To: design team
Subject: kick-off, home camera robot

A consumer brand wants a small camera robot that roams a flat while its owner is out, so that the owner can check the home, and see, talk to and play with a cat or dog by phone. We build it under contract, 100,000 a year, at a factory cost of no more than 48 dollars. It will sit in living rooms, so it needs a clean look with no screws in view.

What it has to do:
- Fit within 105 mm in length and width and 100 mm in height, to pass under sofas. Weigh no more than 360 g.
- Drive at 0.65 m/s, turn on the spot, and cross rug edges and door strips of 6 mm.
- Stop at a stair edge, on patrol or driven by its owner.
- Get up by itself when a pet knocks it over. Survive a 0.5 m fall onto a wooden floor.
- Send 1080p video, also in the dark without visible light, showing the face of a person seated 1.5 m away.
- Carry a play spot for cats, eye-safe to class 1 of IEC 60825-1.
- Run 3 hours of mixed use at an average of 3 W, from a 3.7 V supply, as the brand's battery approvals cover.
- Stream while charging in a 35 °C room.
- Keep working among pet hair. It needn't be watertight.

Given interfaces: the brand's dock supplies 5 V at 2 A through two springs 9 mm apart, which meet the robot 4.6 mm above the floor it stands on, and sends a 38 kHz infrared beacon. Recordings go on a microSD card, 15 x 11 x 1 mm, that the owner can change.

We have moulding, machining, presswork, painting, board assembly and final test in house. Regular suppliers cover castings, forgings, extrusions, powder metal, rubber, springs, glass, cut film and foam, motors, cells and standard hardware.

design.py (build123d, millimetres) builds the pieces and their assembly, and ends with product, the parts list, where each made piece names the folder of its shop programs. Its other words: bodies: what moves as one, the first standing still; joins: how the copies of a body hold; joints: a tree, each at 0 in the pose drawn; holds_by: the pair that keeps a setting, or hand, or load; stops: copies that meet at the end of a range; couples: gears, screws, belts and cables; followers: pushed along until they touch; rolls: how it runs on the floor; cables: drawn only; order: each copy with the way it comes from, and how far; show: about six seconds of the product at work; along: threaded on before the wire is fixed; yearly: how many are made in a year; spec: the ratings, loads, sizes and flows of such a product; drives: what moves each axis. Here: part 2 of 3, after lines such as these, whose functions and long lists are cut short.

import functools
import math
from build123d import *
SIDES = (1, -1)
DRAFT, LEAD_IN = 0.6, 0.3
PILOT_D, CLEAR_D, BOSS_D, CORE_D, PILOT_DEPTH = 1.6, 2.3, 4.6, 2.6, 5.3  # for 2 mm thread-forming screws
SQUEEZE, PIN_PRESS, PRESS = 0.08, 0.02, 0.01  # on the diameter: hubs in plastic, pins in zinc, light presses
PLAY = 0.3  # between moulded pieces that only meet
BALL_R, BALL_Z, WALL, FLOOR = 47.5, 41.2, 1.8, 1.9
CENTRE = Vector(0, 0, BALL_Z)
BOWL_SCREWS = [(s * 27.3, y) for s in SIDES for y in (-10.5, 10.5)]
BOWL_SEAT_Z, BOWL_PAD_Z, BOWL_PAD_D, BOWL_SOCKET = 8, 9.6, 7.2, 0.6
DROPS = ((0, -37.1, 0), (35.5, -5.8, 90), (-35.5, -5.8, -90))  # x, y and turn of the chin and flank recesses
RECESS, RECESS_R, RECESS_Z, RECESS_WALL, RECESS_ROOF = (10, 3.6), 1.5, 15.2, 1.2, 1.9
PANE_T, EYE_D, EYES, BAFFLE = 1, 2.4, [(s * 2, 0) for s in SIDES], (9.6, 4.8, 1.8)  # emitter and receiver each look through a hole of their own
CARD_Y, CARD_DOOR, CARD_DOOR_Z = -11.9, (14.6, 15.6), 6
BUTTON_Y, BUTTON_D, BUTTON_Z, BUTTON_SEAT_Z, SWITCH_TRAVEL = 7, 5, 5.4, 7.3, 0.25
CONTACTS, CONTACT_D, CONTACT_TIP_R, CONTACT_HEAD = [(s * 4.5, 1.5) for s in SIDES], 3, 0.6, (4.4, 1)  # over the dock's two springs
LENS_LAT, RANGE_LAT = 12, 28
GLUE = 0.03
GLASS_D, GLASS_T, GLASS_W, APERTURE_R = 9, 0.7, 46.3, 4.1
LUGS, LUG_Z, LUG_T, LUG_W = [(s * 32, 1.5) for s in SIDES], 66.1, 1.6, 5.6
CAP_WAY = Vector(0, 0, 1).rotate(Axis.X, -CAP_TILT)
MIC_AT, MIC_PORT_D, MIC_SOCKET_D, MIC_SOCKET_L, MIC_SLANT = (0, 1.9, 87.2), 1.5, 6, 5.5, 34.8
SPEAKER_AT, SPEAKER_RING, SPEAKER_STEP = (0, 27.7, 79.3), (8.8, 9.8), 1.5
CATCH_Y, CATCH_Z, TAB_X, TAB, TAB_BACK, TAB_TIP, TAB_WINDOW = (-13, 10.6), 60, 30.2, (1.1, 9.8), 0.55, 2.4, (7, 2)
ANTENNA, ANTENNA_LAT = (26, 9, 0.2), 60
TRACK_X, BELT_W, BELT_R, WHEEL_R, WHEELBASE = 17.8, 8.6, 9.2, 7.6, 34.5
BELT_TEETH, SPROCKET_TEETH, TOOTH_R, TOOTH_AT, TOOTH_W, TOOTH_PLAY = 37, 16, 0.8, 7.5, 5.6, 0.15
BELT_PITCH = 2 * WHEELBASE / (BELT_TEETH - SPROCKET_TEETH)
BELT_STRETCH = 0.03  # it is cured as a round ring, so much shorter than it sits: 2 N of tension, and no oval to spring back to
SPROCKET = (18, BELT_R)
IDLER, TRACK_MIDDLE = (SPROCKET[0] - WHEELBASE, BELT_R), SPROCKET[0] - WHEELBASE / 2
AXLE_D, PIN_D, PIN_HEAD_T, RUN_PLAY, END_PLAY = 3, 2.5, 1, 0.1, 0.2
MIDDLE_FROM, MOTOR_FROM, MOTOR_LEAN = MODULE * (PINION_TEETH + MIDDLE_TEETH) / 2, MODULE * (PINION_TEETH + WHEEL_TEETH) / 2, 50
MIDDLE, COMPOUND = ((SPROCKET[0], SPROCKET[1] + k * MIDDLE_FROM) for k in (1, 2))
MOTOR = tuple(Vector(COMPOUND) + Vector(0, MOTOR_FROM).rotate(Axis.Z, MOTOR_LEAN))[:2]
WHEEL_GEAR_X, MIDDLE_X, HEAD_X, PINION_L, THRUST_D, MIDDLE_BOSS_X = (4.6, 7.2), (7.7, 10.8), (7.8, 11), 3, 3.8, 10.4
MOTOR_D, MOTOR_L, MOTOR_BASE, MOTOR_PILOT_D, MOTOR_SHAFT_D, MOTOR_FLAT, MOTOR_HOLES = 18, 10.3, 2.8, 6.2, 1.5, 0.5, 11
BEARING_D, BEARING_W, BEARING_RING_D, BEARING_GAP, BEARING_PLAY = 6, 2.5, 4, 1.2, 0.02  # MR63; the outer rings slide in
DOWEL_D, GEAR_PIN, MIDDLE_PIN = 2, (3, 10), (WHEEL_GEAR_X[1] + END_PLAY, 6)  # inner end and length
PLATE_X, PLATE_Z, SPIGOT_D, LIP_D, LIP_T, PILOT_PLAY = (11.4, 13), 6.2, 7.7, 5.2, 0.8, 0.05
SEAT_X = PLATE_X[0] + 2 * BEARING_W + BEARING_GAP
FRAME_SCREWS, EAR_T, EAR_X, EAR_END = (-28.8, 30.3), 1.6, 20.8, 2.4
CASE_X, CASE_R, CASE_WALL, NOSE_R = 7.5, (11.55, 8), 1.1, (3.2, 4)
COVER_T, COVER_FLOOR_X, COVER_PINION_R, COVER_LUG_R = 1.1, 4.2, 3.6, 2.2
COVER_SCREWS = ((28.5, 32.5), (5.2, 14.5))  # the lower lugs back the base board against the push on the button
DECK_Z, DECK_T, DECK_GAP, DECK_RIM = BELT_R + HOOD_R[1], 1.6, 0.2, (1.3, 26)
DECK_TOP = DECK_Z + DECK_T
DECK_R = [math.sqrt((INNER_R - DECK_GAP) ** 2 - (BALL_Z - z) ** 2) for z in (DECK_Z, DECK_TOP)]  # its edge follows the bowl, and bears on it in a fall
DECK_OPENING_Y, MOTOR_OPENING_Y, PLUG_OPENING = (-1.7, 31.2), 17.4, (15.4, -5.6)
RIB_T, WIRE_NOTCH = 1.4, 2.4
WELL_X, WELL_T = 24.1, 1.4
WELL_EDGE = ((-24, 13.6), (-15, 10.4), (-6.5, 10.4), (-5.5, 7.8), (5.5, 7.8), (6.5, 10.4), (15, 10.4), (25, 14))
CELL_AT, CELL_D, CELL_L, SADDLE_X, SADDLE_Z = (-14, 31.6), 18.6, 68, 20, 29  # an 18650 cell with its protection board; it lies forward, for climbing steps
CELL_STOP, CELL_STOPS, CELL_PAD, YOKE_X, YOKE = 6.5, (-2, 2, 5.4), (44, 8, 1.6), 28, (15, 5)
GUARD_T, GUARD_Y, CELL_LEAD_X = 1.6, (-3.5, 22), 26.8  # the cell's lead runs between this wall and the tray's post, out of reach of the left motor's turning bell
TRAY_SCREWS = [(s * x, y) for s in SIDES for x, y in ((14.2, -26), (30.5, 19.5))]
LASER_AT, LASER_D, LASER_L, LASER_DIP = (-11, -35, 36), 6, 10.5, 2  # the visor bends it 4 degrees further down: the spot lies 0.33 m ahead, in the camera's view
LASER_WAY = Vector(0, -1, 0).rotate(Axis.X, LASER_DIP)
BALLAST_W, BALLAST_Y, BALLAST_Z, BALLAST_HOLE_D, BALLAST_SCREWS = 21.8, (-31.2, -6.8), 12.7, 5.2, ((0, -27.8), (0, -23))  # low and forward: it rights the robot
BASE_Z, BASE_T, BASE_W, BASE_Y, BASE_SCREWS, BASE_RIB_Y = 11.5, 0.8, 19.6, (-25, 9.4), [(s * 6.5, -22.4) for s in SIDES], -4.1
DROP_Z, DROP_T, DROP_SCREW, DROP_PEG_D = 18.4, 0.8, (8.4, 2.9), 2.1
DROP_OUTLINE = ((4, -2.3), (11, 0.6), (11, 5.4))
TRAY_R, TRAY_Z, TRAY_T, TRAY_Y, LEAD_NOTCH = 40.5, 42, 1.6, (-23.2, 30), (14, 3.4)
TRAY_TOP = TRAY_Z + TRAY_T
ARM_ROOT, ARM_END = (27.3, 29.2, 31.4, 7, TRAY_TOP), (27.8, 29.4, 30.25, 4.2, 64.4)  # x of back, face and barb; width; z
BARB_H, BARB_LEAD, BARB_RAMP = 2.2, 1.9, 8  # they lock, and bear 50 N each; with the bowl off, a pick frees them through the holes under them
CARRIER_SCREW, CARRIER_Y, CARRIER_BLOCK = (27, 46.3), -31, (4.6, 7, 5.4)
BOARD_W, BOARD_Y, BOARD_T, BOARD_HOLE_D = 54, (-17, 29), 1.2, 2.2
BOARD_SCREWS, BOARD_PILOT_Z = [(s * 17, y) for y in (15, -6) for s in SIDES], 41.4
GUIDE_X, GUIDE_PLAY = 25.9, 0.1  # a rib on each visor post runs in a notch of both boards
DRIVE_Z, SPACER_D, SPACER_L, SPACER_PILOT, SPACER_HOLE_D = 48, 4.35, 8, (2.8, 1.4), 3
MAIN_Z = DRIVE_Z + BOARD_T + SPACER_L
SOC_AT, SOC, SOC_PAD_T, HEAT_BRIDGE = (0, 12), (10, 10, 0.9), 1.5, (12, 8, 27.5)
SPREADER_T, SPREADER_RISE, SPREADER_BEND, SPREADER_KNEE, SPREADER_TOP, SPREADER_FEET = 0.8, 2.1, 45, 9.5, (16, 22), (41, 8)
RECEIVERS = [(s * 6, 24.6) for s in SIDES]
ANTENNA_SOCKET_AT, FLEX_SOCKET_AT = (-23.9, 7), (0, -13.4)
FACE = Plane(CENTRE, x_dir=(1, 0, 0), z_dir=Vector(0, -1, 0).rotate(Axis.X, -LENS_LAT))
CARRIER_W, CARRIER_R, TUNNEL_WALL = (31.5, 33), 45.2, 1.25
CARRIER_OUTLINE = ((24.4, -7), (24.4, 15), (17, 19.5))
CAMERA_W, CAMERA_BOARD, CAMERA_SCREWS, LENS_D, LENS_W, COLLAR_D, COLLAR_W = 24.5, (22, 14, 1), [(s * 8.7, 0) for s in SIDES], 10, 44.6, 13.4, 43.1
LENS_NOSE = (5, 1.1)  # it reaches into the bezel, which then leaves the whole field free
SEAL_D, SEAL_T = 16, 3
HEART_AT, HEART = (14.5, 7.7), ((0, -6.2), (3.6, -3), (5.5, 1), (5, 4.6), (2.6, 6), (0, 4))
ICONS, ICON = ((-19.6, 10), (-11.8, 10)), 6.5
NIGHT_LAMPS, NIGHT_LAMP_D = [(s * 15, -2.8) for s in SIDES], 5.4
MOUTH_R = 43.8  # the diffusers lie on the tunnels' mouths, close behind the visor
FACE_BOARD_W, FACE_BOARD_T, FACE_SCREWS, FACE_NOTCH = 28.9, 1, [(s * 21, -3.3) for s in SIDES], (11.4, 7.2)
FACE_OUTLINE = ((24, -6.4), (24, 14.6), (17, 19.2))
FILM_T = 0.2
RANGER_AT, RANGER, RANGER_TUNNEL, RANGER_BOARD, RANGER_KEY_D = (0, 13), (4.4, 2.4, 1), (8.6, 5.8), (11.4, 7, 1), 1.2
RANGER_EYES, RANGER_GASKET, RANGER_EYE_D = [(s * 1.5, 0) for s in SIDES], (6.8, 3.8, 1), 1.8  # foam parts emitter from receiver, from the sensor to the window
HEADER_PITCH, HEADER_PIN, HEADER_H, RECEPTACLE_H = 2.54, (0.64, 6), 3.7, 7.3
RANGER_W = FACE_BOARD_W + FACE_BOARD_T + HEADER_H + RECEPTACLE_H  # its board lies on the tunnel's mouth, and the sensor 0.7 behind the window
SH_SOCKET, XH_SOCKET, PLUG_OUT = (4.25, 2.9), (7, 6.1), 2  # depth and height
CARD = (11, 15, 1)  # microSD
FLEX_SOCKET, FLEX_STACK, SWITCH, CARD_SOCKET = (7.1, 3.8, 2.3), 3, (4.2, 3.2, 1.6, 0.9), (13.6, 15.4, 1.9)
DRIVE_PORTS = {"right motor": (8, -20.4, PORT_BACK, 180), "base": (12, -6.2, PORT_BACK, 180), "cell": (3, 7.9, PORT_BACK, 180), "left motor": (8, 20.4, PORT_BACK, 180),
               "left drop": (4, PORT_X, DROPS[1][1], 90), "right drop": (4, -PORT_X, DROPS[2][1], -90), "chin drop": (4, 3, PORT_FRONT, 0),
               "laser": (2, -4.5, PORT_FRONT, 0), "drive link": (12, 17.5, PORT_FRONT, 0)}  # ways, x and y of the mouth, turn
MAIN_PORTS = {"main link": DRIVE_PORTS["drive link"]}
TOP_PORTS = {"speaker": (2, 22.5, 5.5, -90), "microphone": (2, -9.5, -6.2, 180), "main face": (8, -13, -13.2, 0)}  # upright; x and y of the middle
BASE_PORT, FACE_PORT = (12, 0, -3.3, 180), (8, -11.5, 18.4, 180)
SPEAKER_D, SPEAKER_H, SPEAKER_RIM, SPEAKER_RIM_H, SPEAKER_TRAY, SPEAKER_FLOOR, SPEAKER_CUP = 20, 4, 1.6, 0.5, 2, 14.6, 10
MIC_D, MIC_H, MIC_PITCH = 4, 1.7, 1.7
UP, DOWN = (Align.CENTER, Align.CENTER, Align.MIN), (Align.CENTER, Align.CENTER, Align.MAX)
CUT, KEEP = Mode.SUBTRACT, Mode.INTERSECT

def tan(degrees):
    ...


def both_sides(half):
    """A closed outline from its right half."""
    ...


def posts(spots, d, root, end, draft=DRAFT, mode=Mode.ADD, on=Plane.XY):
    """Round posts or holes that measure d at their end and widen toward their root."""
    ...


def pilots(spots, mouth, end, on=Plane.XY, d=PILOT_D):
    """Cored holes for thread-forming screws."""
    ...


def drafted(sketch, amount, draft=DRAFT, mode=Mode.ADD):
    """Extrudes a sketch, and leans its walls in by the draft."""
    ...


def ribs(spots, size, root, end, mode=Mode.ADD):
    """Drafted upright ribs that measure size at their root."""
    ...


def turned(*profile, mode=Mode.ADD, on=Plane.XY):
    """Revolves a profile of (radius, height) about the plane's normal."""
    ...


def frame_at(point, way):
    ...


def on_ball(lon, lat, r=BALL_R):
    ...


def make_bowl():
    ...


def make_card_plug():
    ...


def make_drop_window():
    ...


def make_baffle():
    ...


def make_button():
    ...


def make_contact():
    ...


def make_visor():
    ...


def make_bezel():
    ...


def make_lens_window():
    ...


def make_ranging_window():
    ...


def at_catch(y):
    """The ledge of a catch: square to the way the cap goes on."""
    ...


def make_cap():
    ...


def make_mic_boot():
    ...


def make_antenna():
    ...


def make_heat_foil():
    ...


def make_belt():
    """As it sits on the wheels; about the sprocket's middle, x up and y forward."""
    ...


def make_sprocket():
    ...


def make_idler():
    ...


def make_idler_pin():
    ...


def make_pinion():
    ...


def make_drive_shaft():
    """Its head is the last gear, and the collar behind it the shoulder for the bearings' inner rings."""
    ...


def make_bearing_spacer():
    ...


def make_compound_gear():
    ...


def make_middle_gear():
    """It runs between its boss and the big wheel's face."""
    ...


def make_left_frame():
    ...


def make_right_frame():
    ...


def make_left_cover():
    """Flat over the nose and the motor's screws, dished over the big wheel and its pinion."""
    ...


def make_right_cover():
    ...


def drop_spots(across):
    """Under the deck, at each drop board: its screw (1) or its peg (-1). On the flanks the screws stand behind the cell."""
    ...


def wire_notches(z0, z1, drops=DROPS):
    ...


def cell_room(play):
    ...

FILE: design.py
def make_chassis():
    laser, (rim_t, rim_z), (front, rear) = frame_at(LASER_AT, LASER_WAY), DECK_RIM, DECK_OPENING_Y
    rim_r = DECK_R[1] - (rim_z - DECK_TOP) * tan(DRAFT)
    frame_screws = [(s * TRACK_X, y) for s in SIDES for y in FRAME_SCREWS]
    with BuildPart() as wells:
        ribs([(s * (WELL_X + WELL_T / 2), (WELL_EDGE[0][0] + WELL_EDGE[-1][0]) / 2) for s in SIDES], (WELL_T, WELL_EDGE[-1][0] - WELL_EDGE[0][0]), DECK_Z, 7)
        with BuildSketch(Plane.YZ):
            Polygon((WELL_EDGE[0][0], 0), (WELL_EDGE[-1][0], 0), *reversed(WELL_EDGE), align=None)
        extrude(amount=BALL_R, both=True, mode=CUT)
    with BuildPart() as saddles:
        ribs([(s * SADDLE_X, CELL_AT[0]) for s in SIDES], (RIB_T, CELL_D + 2.4), DECK_TOP, SADDLE_Z)
        cell_room(RUN_PLAY / 2)
        ribs([(s * (CELL_L / 2 + PLAY + CELL_STOP / 2), CELL_AT[0] + y) for s in SIDES for y in CELL_STOPS], (CELL_STOP, RIB_T), DECK_TOP, SADDLE_Z)
        posts([(0, 0)], 2 * rim_r - rim_t, DECK_Z, SADDLE_Z + 1, mode=KEEP)  # the end stops are braced on the rim
    with BuildPart() as stand:
        ribs([(LASER_AT[0], LASER_AT[1] + y) for y in (-0.6, 3.2)], (LASER_D + 2.6, RIB_T), DECK_TOP, LASER_AT[2] - 0.8)
        ribs([(LASER_AT[0], LASER_AT[1] + 1.3)], (RIB_T, 3.8), DECK_TOP, LASER_AT[2] - 0.8)
        posts([(0, 0)], LASER_D + 2 * GLUE, -LASER_L, LASER_L, 0, CUT, laser)
    with BuildPart() as chassis:
        turned((0, DECK_Z), (DECK_R[0], DECK_Z), (DECK_R[1], DECK_TOP), (rim_r, rim_z), (0, rim_z))
        posts([(0, 0)], 2 * (DECK_R[1] - rim_t), rim_z, DECK_TOP, mode=CUT)
        cell_room(PLAY / 2)
        with BuildSketch(Plane.XY.offset(DECK_Z)) as opening:  # for gear cases, motors and the base board's plug
            cases, motors, plug = PLATE_X[1] + PLAY, WELL_X - 0.2, PLUG_OPENING[0] / 2
            Polygon(*both_sides(((plug, PLUG_OPENING[1]), (plug, front), (motors, front), (motors, MOTOR_OPENING_Y), (cases, MOTOR_OPENING_Y), (cases, rear))), align=None)
            fillet(opening.vertices(), 0.5)
        extrude(amount=DECK_T, mode=CUT)
        add([wells.part, saddles.part, stand.part])
        # below the deck
        posts(BOWL_SCREWS, BOSS_D, DECK_Z, BOWL_PAD_Z)
        pilots(BOWL_SCREWS, BOWL_PAD_Z, BOWL_PAD_Z + PILOT_DEPTH)
        posts(BOWL_SCREWS, CORE_D, DECK_TOP, BOWL_PAD_Z + PILOT_DEPTH + 1.2, mode=CUT)
        posts(BASE_SCREWS, BOSS_D, DECK_Z, BASE_Z + BASE_T)
        pilots(BASE_SCREWS, BASE_Z + BASE_T, DECK_TOP)
        ribs([(s * (BASE_W / 2 - 1.1), BASE_RIB_Y) for s in SIDES], (RIB_T, 4), DECK_Z, BASE_Z + BASE_T)  # they take the push on card and contacts
        posts(drop_spots(1) + drop_spots(-1), BOSS_D - 0.6, DECK_Z, DROP_Z + DROP_T)
        posts(drop_spots(-1), DROP_PEG_D, DECK_Z, DROP_Z - 0.6, 0)
        # above it
        posts(frame_screws + drop_spots(1), BOSS_D - 0.4, DECK_TOP, DECK_Z + PILOT_DEPTH - 0.4)
        pilots(frame_screws, DECK_Z + PILOT_DEPTH, DECK_Z)
        pilots(drop_spots(1), DECK_Z + PILOT_DEPTH, DROP_Z)
        posts(BALLAST_SCREWS, CLEAR_D, DECK_Z, DECK_TOP, 0, CUT)
        ribs([(WELL_X + GUARD_T / 2, sum(GUARD_Y) / 2)], (GUARD_T, GUARD_Y[1] - GUARD_Y[0]), DECK_TOP, TRAY_Z - PLAY)  # the tray roofs the lead's way behind it
        posts(TRAY_SCREWS, BOSS_D, DECK_TOP, TRAY_Z)
        pilots(TRAY_SCREWS, TRAY_Z, TRAY_Z - PILOT_DEPTH)
        posts(TRAY_SCREWS, CORE_D - 0.3, DECK_Z, TRAY_Z - PILOT_DEPTH - 1.2, mode=CUT)
        wire_notches(DECK_Z, rim_z)
    return chassis.part


def make_ballast():
    with BuildPart() as ballast:
        with BuildSketch(Plane.XY.offset(BALLAST_Z)):
            with Locations((0, sum(BALLAST_Y) / 2)):
                RectangleRounded(BALLAST_W, BALLAST_Y[1] - BALLAST_Y[0], 1.5)
            with Locations(*BASE_SCREWS):
                Circle(BALLAST_HOLE_D / 2, mode=CUT)
            with Locations(*BALLAST_SCREWS):
                Circle(1, mode=CUT)  # tapped M2
        extrude(amount=DECK_Z - BALLAST_Z)
    return ballast.part


def make_cell_pad():
    with BuildPart() as pad:
        with BuildSketch():
            RectangleRounded(*CELL_PAD[:2], 1)
        extrude(amount=CELL_PAD[2])
    return pad.part


def arm_block(first, foot=0):
    """A catch arm's taper, from its back (first = 0) or its face (1) out to the line of its barb."""
    levels = [(*ARM_ROOT[:4], TRAY_TOP - foot)] * bool(foot) + [ARM_ROOT, ARM_END]
    return Solid.make_loft([Wire.make_polygon([(xs[first], -w / 2, z), (xs[2], -w / 2, z), (xs[2], w / 2, z), (xs[first], w / 2, z)]) for *xs, w, z in levels], ruled=True)


def at_catches(solid):
    return [side.translate((0, y, 0)) for side in (solid, solid.mirror(Plane.YZ)) for y in CATCH_Y]


def barb_cores():
    """The room under each barb's ramp, down through the tray."""
    edge = at_catch(0).from_local_coords((TAB_X - TAB[0] / 2 - TAB_TIP * tan(DRAFT), 0, RUN_PLAY / 2))
    return at_catches(arm_block(1, TRAY_T).split(Plane(edge, z_dir=CAP_WAY - Vector(tan(BARB_RAMP), 0, 0)), Keep.BOTTOM))


def catch_arms():
    lead = Plane(at_catch(0).from_local_coords((ARM_END[1], 0, BARB_LEAD)), z_dir=CAP_WAY + Vector(1, 0, 0))
    return at_catches(arm_block(0).split(at_catch(0).offset(BARB_H), Keep.BOTTOM).split(lead, Keep.BOTTOM))


def guide_ribs(grow=0, z=0):
    with BuildSketch(Plane.XY.offset(z)) as guides:
        for x, y in LUGS:
            SlotArc(Edge.make_line((math.copysign(GUIDE_X + RIB_T / 2, x), y), (x, y)), RIB_T + 2 * grow)
    return guides.sketch


def make_tray():
    wide, long, high = CARRIER_BLOCK
    blocks = [(s * CARRIER_SCREW[0], CARRIER_Y + long / 2 - 0.1) for s in SIDES]
    with BuildPart() as yokes:  # they stop the cell in a fall on the cap
        ribs([(s * YOKE_X, CELL_AT[0]) for s in SIDES], (RIB_T, YOKE[0]), TRAY_Z, TRAY_Z - YOKE[1])
        cell_room(PLAY)
    with BuildPart() as tray:
        with BuildSketch(Plane.XY.offset(TRAY_Z)):
            Circle(TRAY_R)
            with Locations((0, sum(TRAY_Y) / 2)):
                Rectangle(2 * TRAY_R + 2, TRAY_Y[1] - TRAY_Y[0], mode=KEEP)
            with Locations(*((x, y + 1) for x, y in blocks)):
                Rectangle(wide, long + 2)
            for x, y in TRAY_SCREWS[::2]:
                SlotArc(Edge.make_line((x, y), (x, TRAY_Y[0])), BOSS_D)
            with Locations((0, TRAY_Y[0])):
                RectangleRounded(LEAD_NOTCH[0], 2 * LEAD_NOTCH[1], 1, mode=CUT)  # for the leads of chin sensor and laser
        extrude(amount=TRAY_T)
        ribs(blocks, (wide, long), TRAY_TOP, TRAY_TOP + high)
        split(bisect_by=Plane.XZ.offset(-CARRIER_Y), keep=Keep.BOTTOM)  # the carrier's seats
        pilots([(s * CARRIER_SCREW[0], CARRIER_SCREW[1]) for s in SIDES], -CARRIER_Y, -CARRIER_Y - PILOT_DEPTH, Plane.XZ)
        add(yokes.part)
        posts(BOARD_SCREWS, BOSS_D, TRAY_TOP, DRIVE_Z)
        posts(BOARD_SCREWS, BOSS_D - 0.8, TRAY_Z, BOARD_PILOT_Z - 1.1)  # the pilots are blind, and the screws' points shut in
        pilots(BOARD_SCREWS, DRIVE_Z, BOARD_PILOT_Z)
        posts(BOARD_SCREWS, SPACER_HOLE_D, DRIVE_Z, DRIVE_Z - 0.5, 10, CUT)  # seats for the spacers' pilots
        drafted(guide_ribs(z=TRAY_TOP), MAIN_Z + 2 * BOARD_T - TRAY_TOP)
        posts(LUGS, BOSS_D, TRAY_TOP, LUG_Z)
        pilots(LUGS, LUG_Z, LUG_Z - PILOT_DEPTH)
        posts(LUGS, CORE_D - 0.3, TRAY_Z, LUG_Z - PILOT_DEPTH - 1.2, mode=CUT)
        posts(TRAY_SCREWS[1::2], BOSS_D + 2.4, TRAY_Z, TRAY_Z - 1)  # rings that locate it on the chassis posts
        posts(TRAY_SCREWS[1::2], BOSS_D + RUN_PLAY, TRAY_Z - 1, TRAY_Z, 10, CUT)
        posts(TRAY_SCREWS, CLEAR_D, TRAY_Z, TRAY_TOP, 0, CUT)
        add(catch_arms())
        add(barb_cores(), mode=CUT)
        wire_notches(TRAY_Z, TRAY_TOP, DROPS[1:])
    return tray.part


# ---- Front carrier
def carrier_ears():
    """The ears lie flat on the tray's seats, which lean against the carrier's plate."""
    seat_plane = FACE.to_local_coords(Vector(0, CARRIER_Y, CARRIER_SCREW[1]))
    return frame_at(seat_plane, Vector(0, 0, 1).rotate(Axis.X, LENS_LAT))


def heart_light():
    with BuildSketch(Plane.XY.offset(CARRIER_W[1])) as light:
        with Locations(HEART_AT):
            Polygon(*both_sides(HEART), align=None)
    return light.sketch


def icon_lights():
    with BuildSketch(Plane.XY.offset(CARRIER_W[1])) as lights:
        with Locations(*ICONS):
            Rectangle(ICON, ICON)
    return lights.sketch


def ranger_tunnel():
    with BuildSketch(Plane.XY.offset(CARRIER_W[1])) as lights:
        with Locations(RANGER_AT):
            Rectangle(*RANGER_TUNNEL)
    return lights.sketch


def tunnel_mouth(u, v):
    """A plane that faces the visor squarely."""
    point = Vector(u, v, math.sqrt(MOUTH_R**2 - u * u - v * v))
    return Plane(point, x_dir=Vector(0, 1, 0).cross(point), z_dir=point)


HEART_MOUTH, ICON_MOUTH = tunnel_mouth(*HEART_AT), tunnel_mouth((ICONS[0][0] + ICONS[1][0]) / 2, ICONS[0][1])


def tunnels(lights, mouth):
    with BuildPart() as walls:
        for light in lights.faces():
            drafted(Face(light.outer_wire().offset_2d(TUNNEL_WALL)), CARRIER_R - CARRIER_W[1])
        split(bisect_by=mouth, keep=Keep.BOTTOM)
    return walls.part


def make_carrier():
    back, front = CARRIER_W
    ears = carrier_ears()
    ear_holes = [(s * CARRIER_SCREW[0], 0) for s in SIDES]
    with BuildPart() as carrier:
        with BuildSketch(Plane.XY.offset(back)):
            Polygon(*both_sides(CARRIER_OUTLINE), align=None)
        extrude(amount=front - back)
        posts([(0, 0)], COLLAR_D, front, COLLAR_W)
        posts(FACE_SCREWS, BOSS_D - 0.4, front, FACE_BOARD_W + 7.7)
        for lights, mouth in ((heart_light(), HEART_MOUTH), (icon_lights(), ICON_MOUTH), (ranger_tunnel(), Plane.XY.offset(RANGER_W))):
            add(tunnels(lights, mouth))
            drafted(lights, CARRIER_R - front, -DRAFT, CUT)
            extrude(lights, amount=back - front, mode=CUT)
        posts([(RANGER_AT[0], RANGER_AT[1] - RANGER_BOARD[1] / 2)], RANGER_KEY_D - 0.2, RANGER_W, RANGER_W + RANGER_BOARD[2])  # the ranging board goes on one way only
        posts(NIGHT_LAMPS, NIGHT_LAMP_D, front, back, mode=CUT)  # open, so that they light the camera's whole field
        Sphere(CARRIER_R, rotation=(90, 0, 0), mode=KEEP)
        posts([(0, 0)], LENS_D + PLAY, back, COLLAR_W, mode=CUT)
        posts(CAMERA_SCREWS, BOSS_D - 0.4, back, CAMERA_W + CAMERA_BOARD[2])
        pilots(CAMERA_SCREWS, CAMERA_W, back - 0.2)
        posts(FACE_SCREWS, BOSS_D, back, FACE_BOARD_W + FACE_BOARD_T)
        pilots(FACE_SCREWS, FACE_BOARD_W, FACE_BOARD_W + 6.7)
        posts([(s * 10, CARRIER_OUTLINE[2][1] - 2) for s in SIDES], 2, back, FACE_BOARD_W + FACE_BOARD_T)  # rests for the face board
        with BuildSketch(ears):
            with Locations(*((x - math.copysign(1, x), y) for x, y in ear_holes)):
                SlotCenterToCenter(2, 5.4)
        extrude(amount=EAR_T / ears.z_dir.Z, dir=(0, 0, 1))
        posts(ear_holes, CLEAR_D, 0, EAR_T, LENS_LAT + 2, CUT, ears)
    return carrier.part


def make_light_seal():
    with BuildPart() as seal:
        Cylinder(SEAL_D / 2, SEAL_T, align=UP)
        Hole(LENS_D / 2)
    return seal.part


def make_ranging_gasket():
    with BuildPart() as gasket:
        with BuildSketch():
            RectangleRounded(*RANGER_GASKET[:2], 1.5)
            with Locations(*RANGER_EYES):
                Circle(RANGER_EYE_D / 2, mode=CUT)
        extrude(amount=RANGER_GASKET[2])
    return gasket.part


def diffuser(light, mouth):
    """Milky film over a tunnel's mouth, lapping its walls."""
    lap = Face(light.face().outer_wire().offset_2d(0.9))
    with BuildPart() as film:
        with BuildSketch():
            Polygon(*(tuple(mouth.to_local_coords(mouth.intersect(Axis(edge @ 0, (0, 0, 1)))))[:2] for edge in lap.outer_wire().order_edges()), align=None)
        extrude(amount=FILM_T, dir=(0, 0, 1))
    return film.part


def make_heart_diffuser():
    return diffuser(heart_light(), HEART_MOUTH)


def make_icon_diffuser():
    with BuildSketch(Plane.XY.offset(CARRIER_W[1])) as both:
        with Locations((ICON_MOUTH.origin.X, ICON_MOUTH.origin.Y)):
            Rectangle(ICONS[1][0] - ICONS[0][0] + ICON, ICON)
    return diffuser(both.sketch, ICON_MOUTH)


# ---- Boards, drawn bare
def big_board(hole_d):
    with BuildPart() as board:
        with BuildSketch():
            with Locations((0, sum(BOARD_Y) / 2)):
                RectangleRounded(BOARD_W, BOARD_Y[1] - BOARD_Y[0], 1)
            add(guide_ribs(GUIDE_PLAY), mode=CUT)
            with Locations(*BOARD_SCREWS):
                Circle(hole_d / 2, mode=CUT)
        extrude(amount=BOARD_T)
    return board.part


def make_drive_board():
    return big_board(SPACER_HOLE_D)


def make_main_board():
    return big_board(BOARD_HOLE_D)


def make_base_board():
    with BuildPart() as board:
        with BuildSketch():
            with Locations((0, sum(BASE_Y) / 2)):
                RectangleRounded(BASE_W, BASE_Y[1] - BASE_Y[0], 1)
            with Locations(*BASE_SCREWS):
                Circle(BOARD_HOLE_D / 2, mode=CUT)
        extrude(amount=BASE_T)
    return board.part


def make_drop_board():
    with BuildPart() as board:
        with BuildSketch():
            Polygon(*both_sides(DROP_OUTLINE), align=None)
            with Locations(*both_sides([DROP_SCREW])):
                Circle(BOARD_HOLE_D / 2, mode=CUT)
        extrude(amount=DROP_T)
    return board.part


def make_face_board():
    with BuildPart() as board:
        with BuildSketch() as outline:
            Polygon(*both_sides((FACE_NOTCH, (FACE_NOTCH[0], FACE_OUTLINE[0][1]), *FACE_OUTLINE)), align=None)
            fillet(outline.vertices(), 1)
            with Locations(*FACE_SCREWS):
                Circle(BOARD_HOLE_D / 2, mode=CUT)
        extrude(amount=FACE_BOARD_T)
    return board.part


def make_ranging_board():
    wide, high, thick = RANGER_BOARD
    with BuildPart() as board:
        with BuildSketch() as outline:
            Rectangle(wide, high)
            fillet(outline.vertices(), 1.5)
            with Locations((0, -high / 2)):
                Circle(RANGER_KEY_D / 2, mode=CUT)
        extrude(amount=thick)
    return board.part


def make_heat_spreader():
    """A hat of sheet: a wide top over the processor, and two narrow feet under the rear screws."""
    middle = SPREADER_T / 2
    half = ((SPREADER_KNEE, SPREADER_RISE + middle), (SPREADER_KNEE + SPREADER_RISE / tan(SPREADER_BEND), middle), (BOARD_W / 2, middle))
    with BuildPart() as spreader:
        with BuildSketch(Plane.XZ):
            with BuildLine():
                FilletPolyline(*((-x, z) for x, z in reversed(half)), *half, radius=SPREADER_T + middle)
                offset(amount=middle, side=Side.BOTH)
            make_face()
        extrude(amount=BOARD_W, both=True)
        with BuildSketch() as plan:
            with Locations(SOC_AT):
                Rectangle(*SPREADER_TOP)
            with Locations((0, BOARD_SCREWS[0][1])):
                Rectangle(*SPREADER_FEET)
            fillet(plan.vertices().filter_by(lambda v: abs(v.X) < SPREADER_KNEE and abs(v.Y - BOARD_SCREWS[0][1]) < SPREADER_FEET[1] / 2 + 1), SPREADER_T)
            with Locations(*BOARD_SCREWS[:2]):
                Circle(CLEAR_D / 2, mode=CUT)
        extrude(amount=2 * SPREADER_RISE, mode=KEEP)
    return spreader.part


def make_thermal_pad():
    with BuildPart() as pad:
        with BuildSketch():
            RectangleRounded(*SOC[:2], 1)
        extrude(amount=SOC_PAD_T)
    return pad.part


def make_heat_bridge():
    with BuildPart() as block:
        Box(*HEAT_BRIDGE, align=UP)
        fillet(block.edges().filter_by(Axis.X), 1)
    return block.part


# ---- Bought parts
def make_tapping_screw(length=6):
    with BuildPart() as screw:
        turned((0, -length), (0.2, -length), (1, 1.6 - length), (1, 0), (1.9, 0), (1.9, 0.96), (1.3, 1.66), (0, 1.66))
        cross_recess(1.66)
    return screw.part


def make_stack_screw():
    return make_tapping_screw(16)


def make_machine_screw():
    with BuildPart() as screw:
        turned((0, -4), (0.75, -4), (1, -3.76), (1, 0), (2, 0), (2, 0.72), (1.2, 1.6), (0, 1.6))
        cross_recess(1.6)
    return screw.part


def cross_recess(top):
    with Locations((0, 0, top)):
        for turn in (0, 90):
            Box(2, 0.5, 1, rotation=(0, 0, turn), align=DOWN, mode=CUT)


def sleeve(outside, bore, length):
    with BuildPart() as ring:
        Cylinder(outside / 2, length, align=UP)
        Hole(bore / 2)
    return ring.part


def make_inner_ring():
    return sleeve(BEARING_RING_D, AXLE_D, BEARING_W)


def make_outer_ring():
    return sleeve(BEARING_D, BEARING_RING_D + 0.1, BEARING_W)


def make_spacer():
    with BuildPart() as spacer:
        Cylinder(SPACER_D / 2, SPACER_L, align=UP)
        Cylinder(SPACER_PILOT[0] / 2, SPACER_PILOT[1], align=DOWN)
        Hole(2.25 / 2)
    return spacer.part


def dowel(length):
    with BuildPart() as pin:
        turned((0, 0), (DOWEL_D / 2 - 0.1, 0), (DOWEL_D / 2, 0.35), (DOWEL_D / 2, length), (0, length))
    return pin.part


def make_gear_pin():
    return dowel(GEAR_PIN[1])


def make_middle_pin():
    return dowel(MIDDLE_PIN[1])


def make_stator():
    """The motor's base lies on z = 0; its bell lies above, its shaft points down."""
    with BuildPart() as stator:
        Cylinder(MOTOR_D / 2, MOTOR_BASE, align=UP)  # base, with the Hall sensors
        Cylinder(MOTOR_PILOT_D / 2, 1.4, align=DOWN)
        Cylinder(2.5, MOTOR_L - 1.3, align=UP)  # bearing tube
        with Locations((0, 0, MOTOR_BASE + 1)):
            with PolarLocations(4.5, 9):
                Box(4.8, 1.8, 4.5, align=UP)  # wound poles
        Hole(MOTOR_SHAFT_D / 2 + 0.02)
        posts([(0, s * MOTOR_HOLES / 2) for s in SIDES], 2, 0, MOTOR_BASE, 0, CUT)
    return stator.part


def make_rotor():
    shaft, r = WHEEL_GEAR_X[0] - PLATE_X[1], MOTOR_D / 2
    with BuildPart() as rotor:
        turned((0, shaft), (MOTOR_SHAFT_D / 2, shaft), (MOTOR_SHAFT_D / 2, MOTOR_L - 1.2), (r - 1.7, MOTOR_L - 1.2), (r - 1.7, MOTOR_BASE + 0.3), (r, MOTOR_BASE + 0.3),
               (r, MOTOR_L - 0.5), (r - 0.5, MOTOR_L), (0, MOTOR_L))
        with Locations((MOTOR_FLAT, 0, shaft)):
            Box(1, MOTOR_SHAFT_D, PINION_L, align=(Align.MIN, Align.CENTER, Align.MIN), mode=CUT)
    return rotor.part


def make_cell():
    with BuildPart() as cell:
        Cylinder(CELL_D / 2, CELL_L)
        fillet(cell.edges().filter_by(GeomType.CIRCLE), 0.8)
    return cell.part


def make_laser():
    with BuildPart() as laser:
        Cylinder(LASER_D / 2, LASER_L)
        posts([(0, 0)], 2.5, LASER_L / 2, LASER_L / 2 - 1, 20, CUT)
    return laser.part


def make_camera():
    with BuildPart() as camera:
        Box(*CAMERA_BOARD, align=UP)
        Box(12.4, 12.4, 6, align=UP)  # holder with the switched infrared filter
        front = LENS_W - CAMERA_W + LENS_NOSE[1]
        turned((0, 0), (LENS_D / 2, 0), (LENS_D / 2, LENS_W - CAMERA_W), (LENS_NOSE[0] / 2, front), (LENS_NOSE[0] / 2 - 0.5, front - 0.3), (0, front - 0.1))
        posts(CAMERA_SCREWS, BOARD_HOLE_D, 0, CAMERA_BOARD[2], 0, CUT)
    return camera.part


def make_speaker():
    rim, floor = SPEAKER_D / 2 - SPEAKER_RIM, SPEAKER_FLOOR / 2
    with BuildPart() as speaker:
        turned((0, -SPEAKER_H), (SPEAKER_CUP / 2, -SPEAKER_H), (SPEAKER_CUP / 2, -SPEAKER_TRAY - 0.5), (floor + 0.4, -SPEAKER_TRAY - 0.5), (rim - 0.3, -1), (SPEAKER_D / 2, -1),
               (SPEAKER_D / 2, 0), (rim, 0), (rim, -SPEAKER_RIM_H), (rim - 1.5, -SPEAKER_RIM_H), (SPEAKER_CUP * 0.36, -1.2), (0, -0.4))
    return speaker.part


def make_microphone():
    with BuildPart() as capsule:
        Cylinder(MIC_D / 2, MIC_H, align=UP)
        posts([(s * MIC_PITCH / 2, 0) for s in SIDES], 0.9, 0, -0.2, 0)  # solder pads
    return capsule.part


def connector_size(ways):
    """Width, depth and height of a socket: XH for the cell's three ways, SH for all others."""
    return (2.5 * ways + 2.4, *XH_SOCKET) if ways == 3 else (ways + 2, *SH_SOCKET)


def plug_nose(ways, mode):
    wide, deep, high = connector_size(ways)
    with BuildSketch(Plane.XZ) as section:
        with Locations((0, high / 2)):
            Rectangle(wide - 1 + 4 * PRESS * (mode == Mode.ADD), high - 0.9)
        chamfer(section.vertices().group_by(Axis.Y)[-1], 0.6)  # the key
    extrude(section.sketch, amount=-0.7 * deep, mode=mode)


@functools.cache
def make_socket(ways):
    """It lies on z = 0 with its mouth on y = 0, open toward -y."""
    with BuildPart() as body:
        Box(*connector_size(ways), align=(Align.CENTER, Align.MIN, Align.MIN))
        plug_nose(ways, CUT)
    return body.part


@functools.cache
def make_plug(ways):
    wide, _, high = connector_size(ways)
    with BuildPart() as body:
        with Locations((0, 0, high / 2)):
            Box(wide, PLUG_OUT, high - 0.4, align=(Align.CENTER, Align.MAX, Align.CENTER))
        plug_nose(ways, Mode.ADD)
    return body.part


def make_processor():
    with BuildPart() as body:
        Box(*SOC, align=UP)
    return body.part


def make_ranger():
    with BuildPart() as body:
        Box(*RANGER, align=UP)
        posts(RANGER_EYES, 0.6, RANGER[2], RANGER[2] - 0.2, 0, CUT)  # emitter and receiver
    return body.part


def make_card():
    with BuildPart() as card:
        Box(*CARD, align=UP)
    return card.part


def header_pins(play, z, mode=Mode.ADD):
    with Locations((0, 0, z)):
        with GridLocations(HEADER_PITCH, HEADER_PITCH, 2, 2):
            Box(HEADER_PIN[0] + play, HEADER_PIN[0] + play, HEADER_PIN[1], align=UP, mode=mode)


def make_header():
    with BuildPart() as header:
        Box(2 * HEADER_PITCH, 2 * HEADER_PITCH, HEADER_H, align=UP)
        header_pins(0, HEADER_H)
    return header.part


def make_receptacle():
    with BuildPart() as body:
        Box(2 * HEADER_PITCH, 2 * HEADER_PITCH, RECEPTACLE_H, align=UP)
        header_pins(-4 * PRESS, 0, CUT)
    return body.part


def flex_tongue(play, mode=Mode.ADD):
    with Locations((0, 0, FLEX_SOCKET[2])):
        Box(FLEX_SOCKET[0] - 1.4 + play, FLEX_SOCKET[1] - 1.6, FLEX_SOCKET[2] - 0.7, align=DOWN, mode=mode)


def make_flex_socket():
    with BuildPart() as body:
        Box(*FLEX_SOCKET, align=UP)
        flex_tongue(0, CUT)
    return body.part


def make_flex_plug():
    with BuildPart() as body:
        with Locations((0, 0, FLEX_SOCKET[2])):
            Box(*FLEX_SOCKET[:2], FLEX_STACK - FLEX_SOCKET[2], align=UP)
        flex_tongue(4 * PRESS)
    return body.part

def make_card_socket():
    with BuildPart() as body:
        Box(*CARD_SOCKET, align=UP)
        with Locations((0, 0, CARD_SOCKET[2])):
            Box(CARD[0] - 4 * PRESS, *CARD[1:], align=DOWN, mode=CUT)
    return body.part


def make_switch_body():
    with BuildPart() as body:
        Box(*SWITCH[:3], align=UP)
        posts([(0, 0)], 2.3, SWITCH[2], SWITCH[2] - 0.8 - SWITCH_TRAVEL, 0, CUT)
    return body.part


def make_switch_plunger():
    with BuildPart() as plunger:
        posts([(0, 0)], 2.2, SWITCH[2] - 0.8, SWITCH[2] + SWITCH[3], 0)
    return plunger.part


def make_dock_receiver():
    with BuildPart() as receiver:
        Box(5, 2.8, 7, align=UP)
        with Locations((0, 1.4, 4.5)):
            Sphere(2)
        split(bisect_by=Plane.XZ.offset(1.4), keep=Keep.BOTTOM)
    return receiver.part


def make_antenna_socket():
    with BuildPart() as body:
        Box(2.6, 2.6, 0.4, align=UP)
        Cylinder(1, 1.25, align=UP)
    return body.part


def make_antenna_plug():
    with BuildPart() as body:
        posts([(0, 0)], 3, 0.4, 2.4, 0)
        with Locations((0, 0, 1.7)):
            Box(1.4, 4, 1.4, align=(Align.CENTER, Align.MAX, Align.CENTER))  # crimp
        Cylinder(1, 1.25, align=UP, mode=CUT)
    return body.part


# ---- Where things sit
FLIP = Rot(0, 180, 0)
DRIVE_TOP, MAIN_TOP = DRIVE_Z + BOARD_T, MAIN_Z + BOARD_T


def on_axle(side, axle, x=0):
    return Plane((side * x, *axle), x_dir=(0, 0, 1), z_dir=(side, 0, 0)).location


def on_face(u, v, w):
    return FACE.location * Pos(u, v, w)


def on_ray(lat):
    return frame_at(CENTRE, on_ball(0, lat, 1) - CENTRE).location


def upright(port, z):
    ways, x, y, turn = port
    return ways, Location((x, y, z + SH_SOCKET[0]), turn) * Rot(-90, 0, 0) * Pos(0, 0, -SH_SOCKET[1] / 2)


UPRIGHT_PORTS = {**{name: upright(port, MAIN_TOP) for name, port in TOP_PORTS.items()}, "base board": upright(BASE_PORT, BASE_Z + BASE_T)}
PORTS = {**{name: (ways, Location((x, y, DRIVE_TOP), turn)) for name, (ways, x, y, turn) in DRIVE_PORTS.items()},
         **{name: (ways, Location((x, y, MAIN_TOP), turn)) for name, (ways, x, y, turn) in MAIN_PORTS.items()}, **UPRIGHT_PORTS,
         "face board": (FACE_PORT[0], on_face(*FACE_PORT[1:3], FACE_BOARD_W) * Rot(0, 0, FACE_PORT[3]) * FLIP)}
WAYS = {2: "Two-way", 3: "Cell", 4: "Four-way", 8: "Eight-way", 12: "Twelve-way"}
UPRIGHT = {2: "Upright socket", 8: "Upright eight-way socket", 12: "Upright twelve-way socket"}
SCREWS = {"cover": [on_axle(s, at, CASE_X - COVER_T) * FLIP for s in SIDES for at in COVER_SCREWS],
          "frame": [Pos(s * TRACK_X, y, DECK_Z - EAR_T) * FLIP for s in SIDES for y in FRAME_SCREWS],
          "base": [Pos(*at, BASE_Z) * FLIP for at in BASE_SCREWS],
          "drop": [Pos(*at, DROP_Z) * FLIP for at in drop_spots(1)],
          "bowl": [Pos(*at, BOWL_SEAT_Z) * FLIP for at in BOWL_SCREWS],
          "tray": [Pos(*at, TRAY_TOP) for at in TRAY_SCREWS],
          "face": [on_face(*at, FACE_BOARD_W) * FLIP for at in FACE_SCREWS],
          "camera": [on_face(*at, CAMERA_W) * FLIP for at in CAMERA_SCREWS],
          "carrier": [Pos(s * CARRIER_SCREW[0], CARRIER_Y - EAR_T, CARRIER_SCREW[1]) * Rot(90, 0, 0) for s in SIDES],
          "visor": [Pos(*at, LUG_Z + LUG_T) for at in LUGS]}


def plugs(ways):
    return [name for name, port in PORTS.items() if port[0] == ways]


def sockets(ways, standing=False):
    return [name for name in plugs(ways) if (name in UPRIGHT_PORTS) == standing]


if __name__ == "__main__":
    belt, sprocket, idler, idler_pin, shaft = make_belt(), make_sprocket(), make_idler(), make_idler_pin(), make_drive_shaft()
    pinion, compound_gear, middle_gear, gear_pin, middle_pin = make_pinion(), make_compound_gear(), make_middle_gear(), make_gear_pin(), make_middle_pin()
    stator, rotor, inner_ring, outer_ring, bearing_spacer = make_stator(), make_rotor(), make_inner_ring(), make_outer_ring(), make_bearing_spacer()
    tapping_screw, stack_screw, machine_screw, spacer = make_tapping_screw(), make_stack_screw(), make_machine_screw(), make_spacer()
    drop_window, drop_board, baffle, contact, receiver = make_drop_window(), make_drop_board(), make_baffle(), make_contact(), make_dock_receiver()
    bearings = [on_axle(s, SPROCKET, x) for s in SIDES for x in (PLATE_X[0], SEAT_X - BEARING_W)]
    machine_screws = [on_axle(s, (MOTOR[0] + t * MOTOR_HOLES / 2, MOTOR[1]), PLATE_X[0]) * FLIP for s in SIDES for t in SIDES] + [Pos(*at, DECK_TOP) for at in BALLAST_SCREWS]
    at_mic, at_switch = frame_at(MIC_AT, CAP_WAY).location, Pos(0, BUTTON_Y, BASE_Z) * FLIP
    assembly = Compound(children=[
        Location() * make_bowl(),  # Bowl-1
        Location() * make_visor(),  # Visor-1
        Location() * make_cap(),  # Cap-1
        Location() * make_card_plug(),  # Card plug-1
        Pos(0, BUTTON_Y, BUTTON_SEAT_Z) * make_button(),  # Power button-1
        *[Location((x, y, RECESS_Z - PANE_T), turn) * drop_window for x, y, turn in DROPS],  # Drop window
        on_ray(LENS_LAT) * make_bezel(),  # Lens bezel-1
        on_face(0, 0, GLASS_W) * make_lens_window(),  # Lens window-1
        on_ray(RANGE_LAT) * make_ranging_window(),  # Ranging window-1
        at_mic * make_mic_boot(),  # Microphone boot-1
        at_mic * Pos(0, 0, -MIC_SOCKET_L) * make_microphone(),  # Microphone-1
        frame_at(SPEAKER_AT, CAP_WAY).location * make_speaker(),  # Speaker-1
        on_ray(ANTENNA_LAT) * make_antenna(),  # Antenna-1
        Location() * make_heat_foil(),  # Heat foil-1
        Location() * make_chassis(),  # Chassis-1
        Location() * make_ballast(),  # Ballast-1
        Location() * make_left_frame(),  # Left track frame-1
        Location() * make_right_frame(),  # Right track frame-1
        Location() * make_left_cover(),  # Left gear cover-1
        Location() * make_right_cover(),  # Right gear cover-1
        *[on_axle(1, SPROCKET, s * TRACK_X) * belt for s in SIDES],  # Track belt
        *[on_axle(s, SPROCKET) * sprocket for s in SIDES],  # Sprocket
        *[on_axle(s, IDLER) * idler for s in SIDES],  # Idler
        *[on_axle(s, IDLER, PLATE_X[0]) * idler_pin for s in SIDES],  # Idler pin
        *[on_axle(s, SPROCKET) * shaft for s in SIDES],  # Drive shaft
        *[place * inner_ring for place in bearings],  # Bearing inner ring
        *[place * outer_ring for place in bearings],  # Bearing outer ring
        *[on_axle(s, SPROCKET, PLATE_X[0] + BEARING_W) * bearing_spacer for s in SIDES],  # Bearing spacer
        *[on_axle(s, MIDDLE) * middle_gear for s in SIDES],  # Middle gear
        *[on_axle(s, MIDDLE, sum(MIDDLE_PIN)) * FLIP * middle_pin for s in SIDES],  # Middle pin
        *[on_axle(s, COMPOUND) * compound_gear for s in SIDES],  # Compound gear
        *[on_axle(s, COMPOUND, sum(GEAR_PIN)) * FLIP * gear_pin for s in SIDES],  # Gear pin
        *[on_axle(s, MOTOR, WHEEL_GEAR_X[0]) * Rot(0, 0, s * MOTOR_LEAN) * pinion for s in SIDES],  # Pinion
        *[on_axle(s, MOTOR, PLATE_X[1]) * stator for s in SIDES],  # Motor stator
        *[on_axle(s, MOTOR, PLATE_X[1]) * Rot(0, 0, s * MOTOR_LEAN) * rotor for s in SIDES],  # Motor rotor
        Pos(0, 0, BASE_Z) * make_base_board(),  # Base board-1
        *[Pos(*at, BASE_Z) * contact for at in CONTACTS],  # Charging contact
        at_switch * make_switch_body(),  # Switch body-1
        at_switch * make_switch_plunger(),  # Switch plunger-1
        Pos(0, CARD_Y, BASE_Z) * FLIP * make_card_socket(),  # Card socket-1
        Pos(0, CARD_Y, BASE_Z - CARD_SOCKET[2]) * make_card(),  # Memory card-1
        *[Location((x, y, DROP_Z), turn) * drop_board for x, y, turn in DROPS],  # Drop sensor board
        *[Location((x, y, DROP_Z - BAFFLE[2]), turn) * baffle for x, y, turn in DROPS],  # Sensor baffle
        Pos(0, *CELL_AT) * Rot(0, 90, 0) * make_cell(),  # Battery-1
        Pos(0, CELL_AT[0], TRAY_Z - CELL_PAD[2]) * make_cell_pad(),  # Cell pad-1
        frame_at(LASER_AT, LASER_WAY).location * make_laser(),  # Laser module-1
        Location() * make_tray(),  # Tray-1
        Pos(0, 0, DRIVE_Z) * make_drive_board(),  # Drive board-1
        *[Pos(*at, DRIVE_TOP) * spacer for at in BOARD_SCREWS],  # Spacer
        Pos(0, 0, MAIN_Z) * make_main_board(),  # Main board-1
        Pos(*SOC_AT, MAIN_TOP) * make_processor(),  # Video processor-1
        Pos(*SOC_AT, MAIN_TOP + SOC[2]) * make_thermal_pad(),  # Thermal pad-1
        Pos(0, 0, MAIN_TOP) * make_heat_spreader(),  # Heat spreader-1
        Pos(*SOC_AT, MAIN_TOP + SPREADER_RISE + SPREADER_T) * make_heat_bridge(),  # Heat bridge-1
        *[Pos(*at, MAIN_TOP) * receiver for at in RECEIVERS],  # Dock receiver
        Pos(*FLEX_SOCKET_AT, MAIN_TOP) * make_flex_socket(),  # Flex socket-1
        Pos(*FLEX_SOCKET_AT, MAIN_TOP) * make_flex_plug(),  # Flex plug-1
        Pos(*ANTENNA_SOCKET_AT, MAIN_TOP) * make_antenna_socket(),  # Antenna socket-1
        Pos(*ANTENNA_SOCKET_AT, MAIN_TOP) * make_antenna_plug(),  # Antenna plug-1
        FACE.location * make_carrier(),  # Front carrier-1
        on_face(0, 0, CAMERA_W) * make_camera(),  # Camera-1
        on_face(0, 0, COLLAR_W) * make_light_seal(),  # Light seal-1
        FACE.location * HEART_MOUTH.location * make_heart_diffuser(),  # Heart diffuser-1
        FACE.location * ICON_MOUTH.location * make_icon_diffuser(),  # Icon diffuser-1
        on_face(0, 0, FACE_BOARD_W) * make_face_board(),  # Face board-1
        on_face(*RANGER_AT, FACE_BOARD_W + FACE_BOARD_T) * make_header(),  # Ranging header-1
        on_face(*RANGER_AT, RANGER_W - RECEPTACLE_H) * make_receptacle(),  # Ranging socket-1
        on_face(*RANGER_AT, RANGER_W) * make_ranging_board(),  # Ranging board-1
        on_face(*RANGER_AT, RANGER_W + RANGER_BOARD[2]) * make_ranger(),  # Ranging sensor-1
        on_face(*RANGER_AT, RANGER_W + RANGER_BOARD[2] + RANGER[2]) * make_ranging_gasket(),  # Ranging gasket-1
        *[PORTS[name][1] * make_socket(2) for name in sockets(2, True)],  # Upright socket
        *[PORTS[name][1] * make_socket(8) for name in sockets(8, True)],  # Upright eight-way socket
        *[PORTS[name][1] * make_socket(12) for name in sockets(12, True)],  # Upright twelve-way socket
        *[PORTS[name][1] * make_socket(2) for name in sockets(2)],  # Two-way socket
        *[PORTS[name][1] * make_socket(3) for name in sockets(3)],  # Cell socket
        *[PORTS[name][1] * make_socket(4) for name in sockets(4)],  # Four-way socket
        *[PORTS[name][1] * make_socket(8) for name in sockets(8)],  # Eight-way socket
        *[PORTS[name][1] * make_socket(12) for name in sockets(12)],  # Twelve-way socket
        *[PORTS[name][1] * make_plug(2) for name in plugs(2)],  # Two-way plug
        *[PORTS[name][1] * make_plug(3) for name in plugs(3)],  # Cell plug
        *[PORTS[name][1] * make_plug(4) for name in plugs(4)],  # Four-way plug
        *[PORTS[name][1] * make_plug(8) for name in plugs(8)],  # Eight-way plug
        *[PORTS[name][1] * make_plug(12) for name in plugs(12)],  # Twelve-way plug
        *[place * tapping_screw for places in SCREWS.values() for place in places],  # Tapping screw
        *[Pos(*at, MAIN_TOP + SPREADER_T * (at in BOARD_SCREWS[:2])) * stack_screw for at in BOARD_SCREWS],  # Board screw
        *[place * machine_screw for place in machine_screws],  # Machine screw
    ])


# ---- The product
HANDS = (("left", 1, 1), ("right", -1, 2))  # name, side and number of the copies
ABOVE, BELOW, AHEAD = (0, 0, 1), (0, 0, -1), (0, -1, 0)


def xyz(vector):
    return [round(v, 3) for v in Vector(vector)]


def copies(piece, *numbers):
    return [f"{piece}-{n}" for n in numbers]


def screws(job):
    jobs = [name for name, places in SCREWS.items() for _ in places]
    return [f"Tapping screw-{k}" for k, name in enumerate(jobs, 1) if name == job]


def plug(port):
    ways = PORTS[port][0]
    return f"{WAYS[ways]} plug-{plugs(ways).index(port) + 1}"


def socket(port):
    ways, standing = PORTS[port][0], port in UPRIGHT_PORTS
    return f"{UPRIGHT[ways] if standing else WAYS[ways] + ' socket'}-{sockets(ways, standing).index(port) + 1}"


def mouth(port):
    """The way in which a port opens."""
    return -Plane(PORTS[port][1]).y_dir


def at_plug(port, way=-1):
    """Where a cable enters its plug (or, with way 1, leaves it)."""
    ways, place = PORTS[port]
    return (place * Pos(0, -PLUG_OUT, connector_size(ways)[2] / 2)).position, mouth(port) * way


def made(folder, material, finish, **more):
    return {"folder": folder, "material": material, "finish": finish, **more}


def bought(name, material, finish, grams, **more):
    return {"bought": name, "material": material, "finish": finish, "grams": grams, **more}


def put(what, way=ABOVE, travel=60):
    return {"put": [what] if isinstance(what, str) else what, "from": xyz(way), "travel": travel}


def plug_in(*ports):
    return [{"put": [plug(port)], "path": [xyz(mouth(port) * (0.7 * connector_size(PORTS[port][0])[1] + 1)), [0, 0, 40]]} for port in ports]


def cable(d, cores, colour, *through):
    return {"d": d, "cores": cores, "finish": f"{colour} plastic", "through": [["body", xyz(point), xyz(Vector(way).normalized())] for point, way in through]}


def shaft_steps(side, n):
    """Each bearing is pressed on by its inner ring, against the collar or the spacer: no force passes through the balls."""
    rings = lambda k: [f"Bearing outer ring-{k}", f"Bearing inner ring-{k}"]
    return [{"put": [f"Drive shaft-{n}"]}, *(put(what, (side, 0, 0), 20) for what in (rings(2 * n - 1), f"Bearing spacer-{n}", rings(2 * n)))]


def drive_steps(hand, side, n):
    """The sprocket is pressed on while the case is open, with an anvil under the shaft's head."""
    out, inner = (side, 0, 0), (-side, 0, 0)
    return [{"put": [f"{hand.title()} track frame-1"]}, put([f"Gear pin-{n}", f"Middle pin-{n}"], inner, 20), put(f"@{hand} shaft", inner, 30), put(f"Sprocket-{n}", out, 20),
            put(f"Idler-{n}", out, 20), put(f"Idler pin-{n}", out, 20), put([f"Motor stator-{n}", f"Motor rotor-{n}"], out, 30), put(copies("Machine screw", 2 * n - 1, 2 * n), inner, 20),
            put(f"Pinion-{n}", inner, 20), put(f"Middle gear-{n}", inner, 20), put(f"Compound gear-{n}", inner, 20), put(f"{hand.title()} gear cover-1", inner, 20),
            put(screws("cover")[2 * n - 2:2 * n], inner, 20), put(f"Track belt-{n}", out, 20)]


def drive_joins(hand, n):
    frame, shaft = f"{hand.title()} track frame-1", f"Drive shaft-{n}"
    return [*([ring, frame, "glue"] for ring in copies("Bearing outer ring", 2 * n - 1, 2 * n)), *([ring, shaft, "press"] for ring in copies("Bearing inner ring", 2 * n - 1, 2 * n)),
            *([f"{pin} pin-{n}", frame, "press"] for pin in ("Gear", "Middle", "Idler")), [f"Sprocket-{n}", shaft, "press"], [f"Pinion-{n}", f"Motor rotor-{n}", "glue"]]


# The motor is built to order: a 14 x 4 stator wound for one cell, its flatted shaft on the base's side, two M2 holes 11 apart
MOTOR_NAME = "brushless outrunner motor 1404, 1400 KV, 3.7 V, 1 A peak, with three Hall sensors as encoder"
SWITCH_NAME = "tactile switch 4.2 x 3.2 x 2.5, surface mount, 1.6 N"
BEARING_NAME = "ball bearing MR63ZZ, 3 x 6 x 2.5"
SOLDERED = {"Base board-1": ["Charging contact-1", "Charging contact-2", "Switch body-1", "Card socket-1", socket("base board")],
            "Drive board-1": [*(socket(port) for port in DRIVE_PORTS), *copies("Spacer", 1, 2, 3, 4)],
            "Main board-1": ["Video processor-1", "Dock receiver-1", "Dock receiver-2", "Flex socket-1", "Antenna socket-1", *(socket(port) for port in (*MAIN_PORTS, *TOP_PORTS))],
            "Face board-1": ["Ranging header-1", socket("face board")], "Ranging board-1": ["Ranging sensor-1", "Ranging socket-1"]}
LOOK = FACE.z_dir

# The charging dock is a unit of its own and is left out: the supply ends at the two contacts
product = {
    "name": "Tracked home camera robot",
    "yearly": 100000,
    "pieces": {
        "Bowl": made("bowl", "ABS", "white plastic"),
        "Visor": made("visor", "PC", "#08080a plastic"),  # smoked, like the ranging window: it passes infrared, and dimly the lamps and the laser
        "Cap": made("cap", "ABS", "white plastic"),
        "Card plug": made("card_plug", "silicone", "white rubber"),
        "Power button": made("button", "ABS", "white plastic"),
        "Drop window": made("drop_window", "PC", "clear"),
        "Lens bezel": made("bezel", "PC", "black plastic"),
        "Ranging window": made("ranging_window", "PC", "#141418 plastic"),
        "Microphone boot": made("mic_boot", "silicone", "black rubber"),
        "Chassis": made("chassis", "ABS", "dark grey plastic"),
        "Tray": made("tray", "ABS", "dark grey plastic"),
        "Front carrier": made("carrier", "ABS", "black plastic"),
        "Ballast": made("ballast", "sintered steel", "blackened steel",
                        threads=[{"male": False, "d": 2, "pitch": 0.4, "from": [*at, DECK_Z], "to": [*at, BALLAST_Z]} for at in BALLAST_SCREWS]),
        "Left track frame": made("left_frame", "zinc", "black paint"),
        "Right track frame": made("right_frame", "zinc", "black paint"),
        "Left gear cover": made("left_cover", "PC-ABS", "black plastic"),
        "Right gear cover": made("right_cover", "PC-ABS", "black plastic"),
        "Sprocket": made("sprocket", "acetal (POM)", "black plastic"),
        "Idler": made("idler", "acetal (POM)", "black plastic"),
        "Idler pin": made("idler_pin", "cold-heading steel C10C", "blackened steel"),
        "Drive shaft": made("drive_shaft", "stainless steel 420", "ground steel"),
        "Bearing spacer": made("bearing_spacer", "brass C360", "brass"),
        "Middle gear": made("middle_gear", "PA6", "ivory plastic"),
        "Compound gear": made("compound_gear", "acetal (POM)", "white plastic"),
        "Pinion": made("pinion", "brass C360", "brass"),
        "Charging contact": made("contact", "brass C260", "gold"),
        "Cell pad": made("cell_pad", "foam", "black foam"),
        "Light seal": made("light_seal", "foam", "black foam"),
        "Ranging gasket": made("ranging_gasket", "foam", "black foam"),
        "Sensor baffle": made("baffle", "foam", "black foam"),
        "Heat spreader": made("heat_spreader", "aluminium 5052-H32", "aluminium"),
        "Heart diffuser": made("heart_diffuser", "PET", "white plastic"),
        "Icon diffuser": made("icon_diffuser", "PET", "white plastic"),
        "Drive board": made("drive_board", "FR4", "green"),
        "Main board": made("main_board", "FR4", "green"),
        "Base board": made("base_board", "FR4", "green"),
        "Face board": made("face_board", "FR4", "black"),
        "Ranging board": made("ranging_board", "FR4", "black"),
        "Drop sensor board": made("drop_board", "FR4", "green"),
        "Motor stator": bought(MOTOR_NAME, "steel and copper", "copper", 8,
                               threads=[{"male": False, "d": 2, "pitch": 0.4, "from": [0, s * MOTOR_HOLES / 2, 0], "to": [0, s * MOTOR_HOLES / 2, MOTOR_BASE]} for s in SIDES]),
        "Motor rotor": bought(MOTOR_NAME, "steel", "steel", 6),
        "Track belt": bought(f"endless toothed belt {BELT_W} x {BELT_TEETH * BELT_PITCH * (1 - BELT_STRETCH):.0f}, {BELT_TEETH} teeth, cross-grooved outside, cordless, 65 Shore A, cured round by a belt maker",
                             "rubber NR", "black rubber", 1.7),
        "Bearing inner ring": bought(BEARING_NAME, "bearing steel", "steel", 0.1),
        "Bearing outer ring": bought(BEARING_NAME, "bearing steel", "steel", 0.18),
        "Gear pin": bought("hardened dowel pin 2 m6 x 10, steel, ISO 8734", "hardened steel, 60 HRC", "ground steel", 0.25),
        "Middle pin": bought("hardened dowel pin 2 m6 x 6, steel, ISO 8734", "hardened steel, 60 HRC", "ground steel", 0.15),
        "Battery": bought("lithium-ion battery 18650, 3.7 V 3 Ah, for charging up to 60 C, with protection board, thermistor and lead", "steel can in shrink film", "blue plastic", 50),
        "Camera": bought("camera module 1080p, 118 degree lens, with switched infrared filter and flex cable", "plastic, glass and epoxy board", "black plastic", 6),
        "Lens window": bought("glass window 9 x 0.7, anti-reflection coated", "glass", "clear", 0.11),
        "Laser module": bought("laser pointer module 6 x 10.5, 650 nm, class 1, 3 V 20 mA", "brass", "brass", 1.5),
        "Speaker": bought("voice speaker, 20 mm, 8 ohm, 0.5 W, with lead", "zinc steel", "zinc steel", 2.5),
        "Microphone": bought("electret microphone, 4 mm, with lead", "aluminium", "aluminium", 0.05),
        "Antenna": bought("self-adhesive foil antenna 26 x 9, 2.4 and 5 GHz, with coaxial lead", "polyimide film", "black plastic", 0.3, flexible=True),
        "Video processor": bought("video processor with memory, QFN-88 10 x 10, 0.9 W", "epoxy", "black plastic", 0.3),
        "Thermal pad": bought("self-adhesive thermal pad 10 x 10 x 1.5, 3 W/mK", "acrylic rubber", "light blue rubber", 0.3),
        "Heat bridge": bought("self-adhesive graphite-over-foam thermal gasket 12 x 8 x 27.5", "foam", "dark grey foam", 0.4),
        "Heat foil": bought("self-adhesive graphite foil 0.1, 700 W/mK, insulated, cut to shape", "graphite film", "dark grey plastic", 0.3, flexible=True),
        "Ranging header": bought("pin header 2x2, 2.54 mm pitch, surface mount", "plastic", "black plastic", 0.15),
        "Ranging socket": bought("pin header, female 2x2, 2.54 mm pitch, surface mount", "plastic", "black plastic", 0.25),
        "Ranging sensor": bought("time-of-flight sensor VL53L0X", "epoxy", "black plastic", 0.02),
        "Dock receiver": bought("infrared receiver TSOP38238, 38 kHz", "epoxy", "black plastic", 0.3),
        "Switch body": bought(SWITCH_NAME, "plastic and steel", "steel", 0.05),
        "Switch plunger": bought(SWITCH_NAME, "plastic", "black plastic", 0.01),
        "Card socket": bought("microSD socket with hinged lid, Molex 47219", "plastic and steel", "steel", 0.4),
        "Memory card": bought("microSD card 32 GB", "plastic", "black plastic", 0.25),
        "Flex socket": bought("board-to-board socket Hirose DF12, 20 ways, 0.5 mm pitch", "plastic", "ivory plastic", 0.1),
        "Flex plug": bought("board-to-board plug Hirose DF12, 20 ways, 0.5 mm pitch", "plastic", "ivory plastic", 0.1),
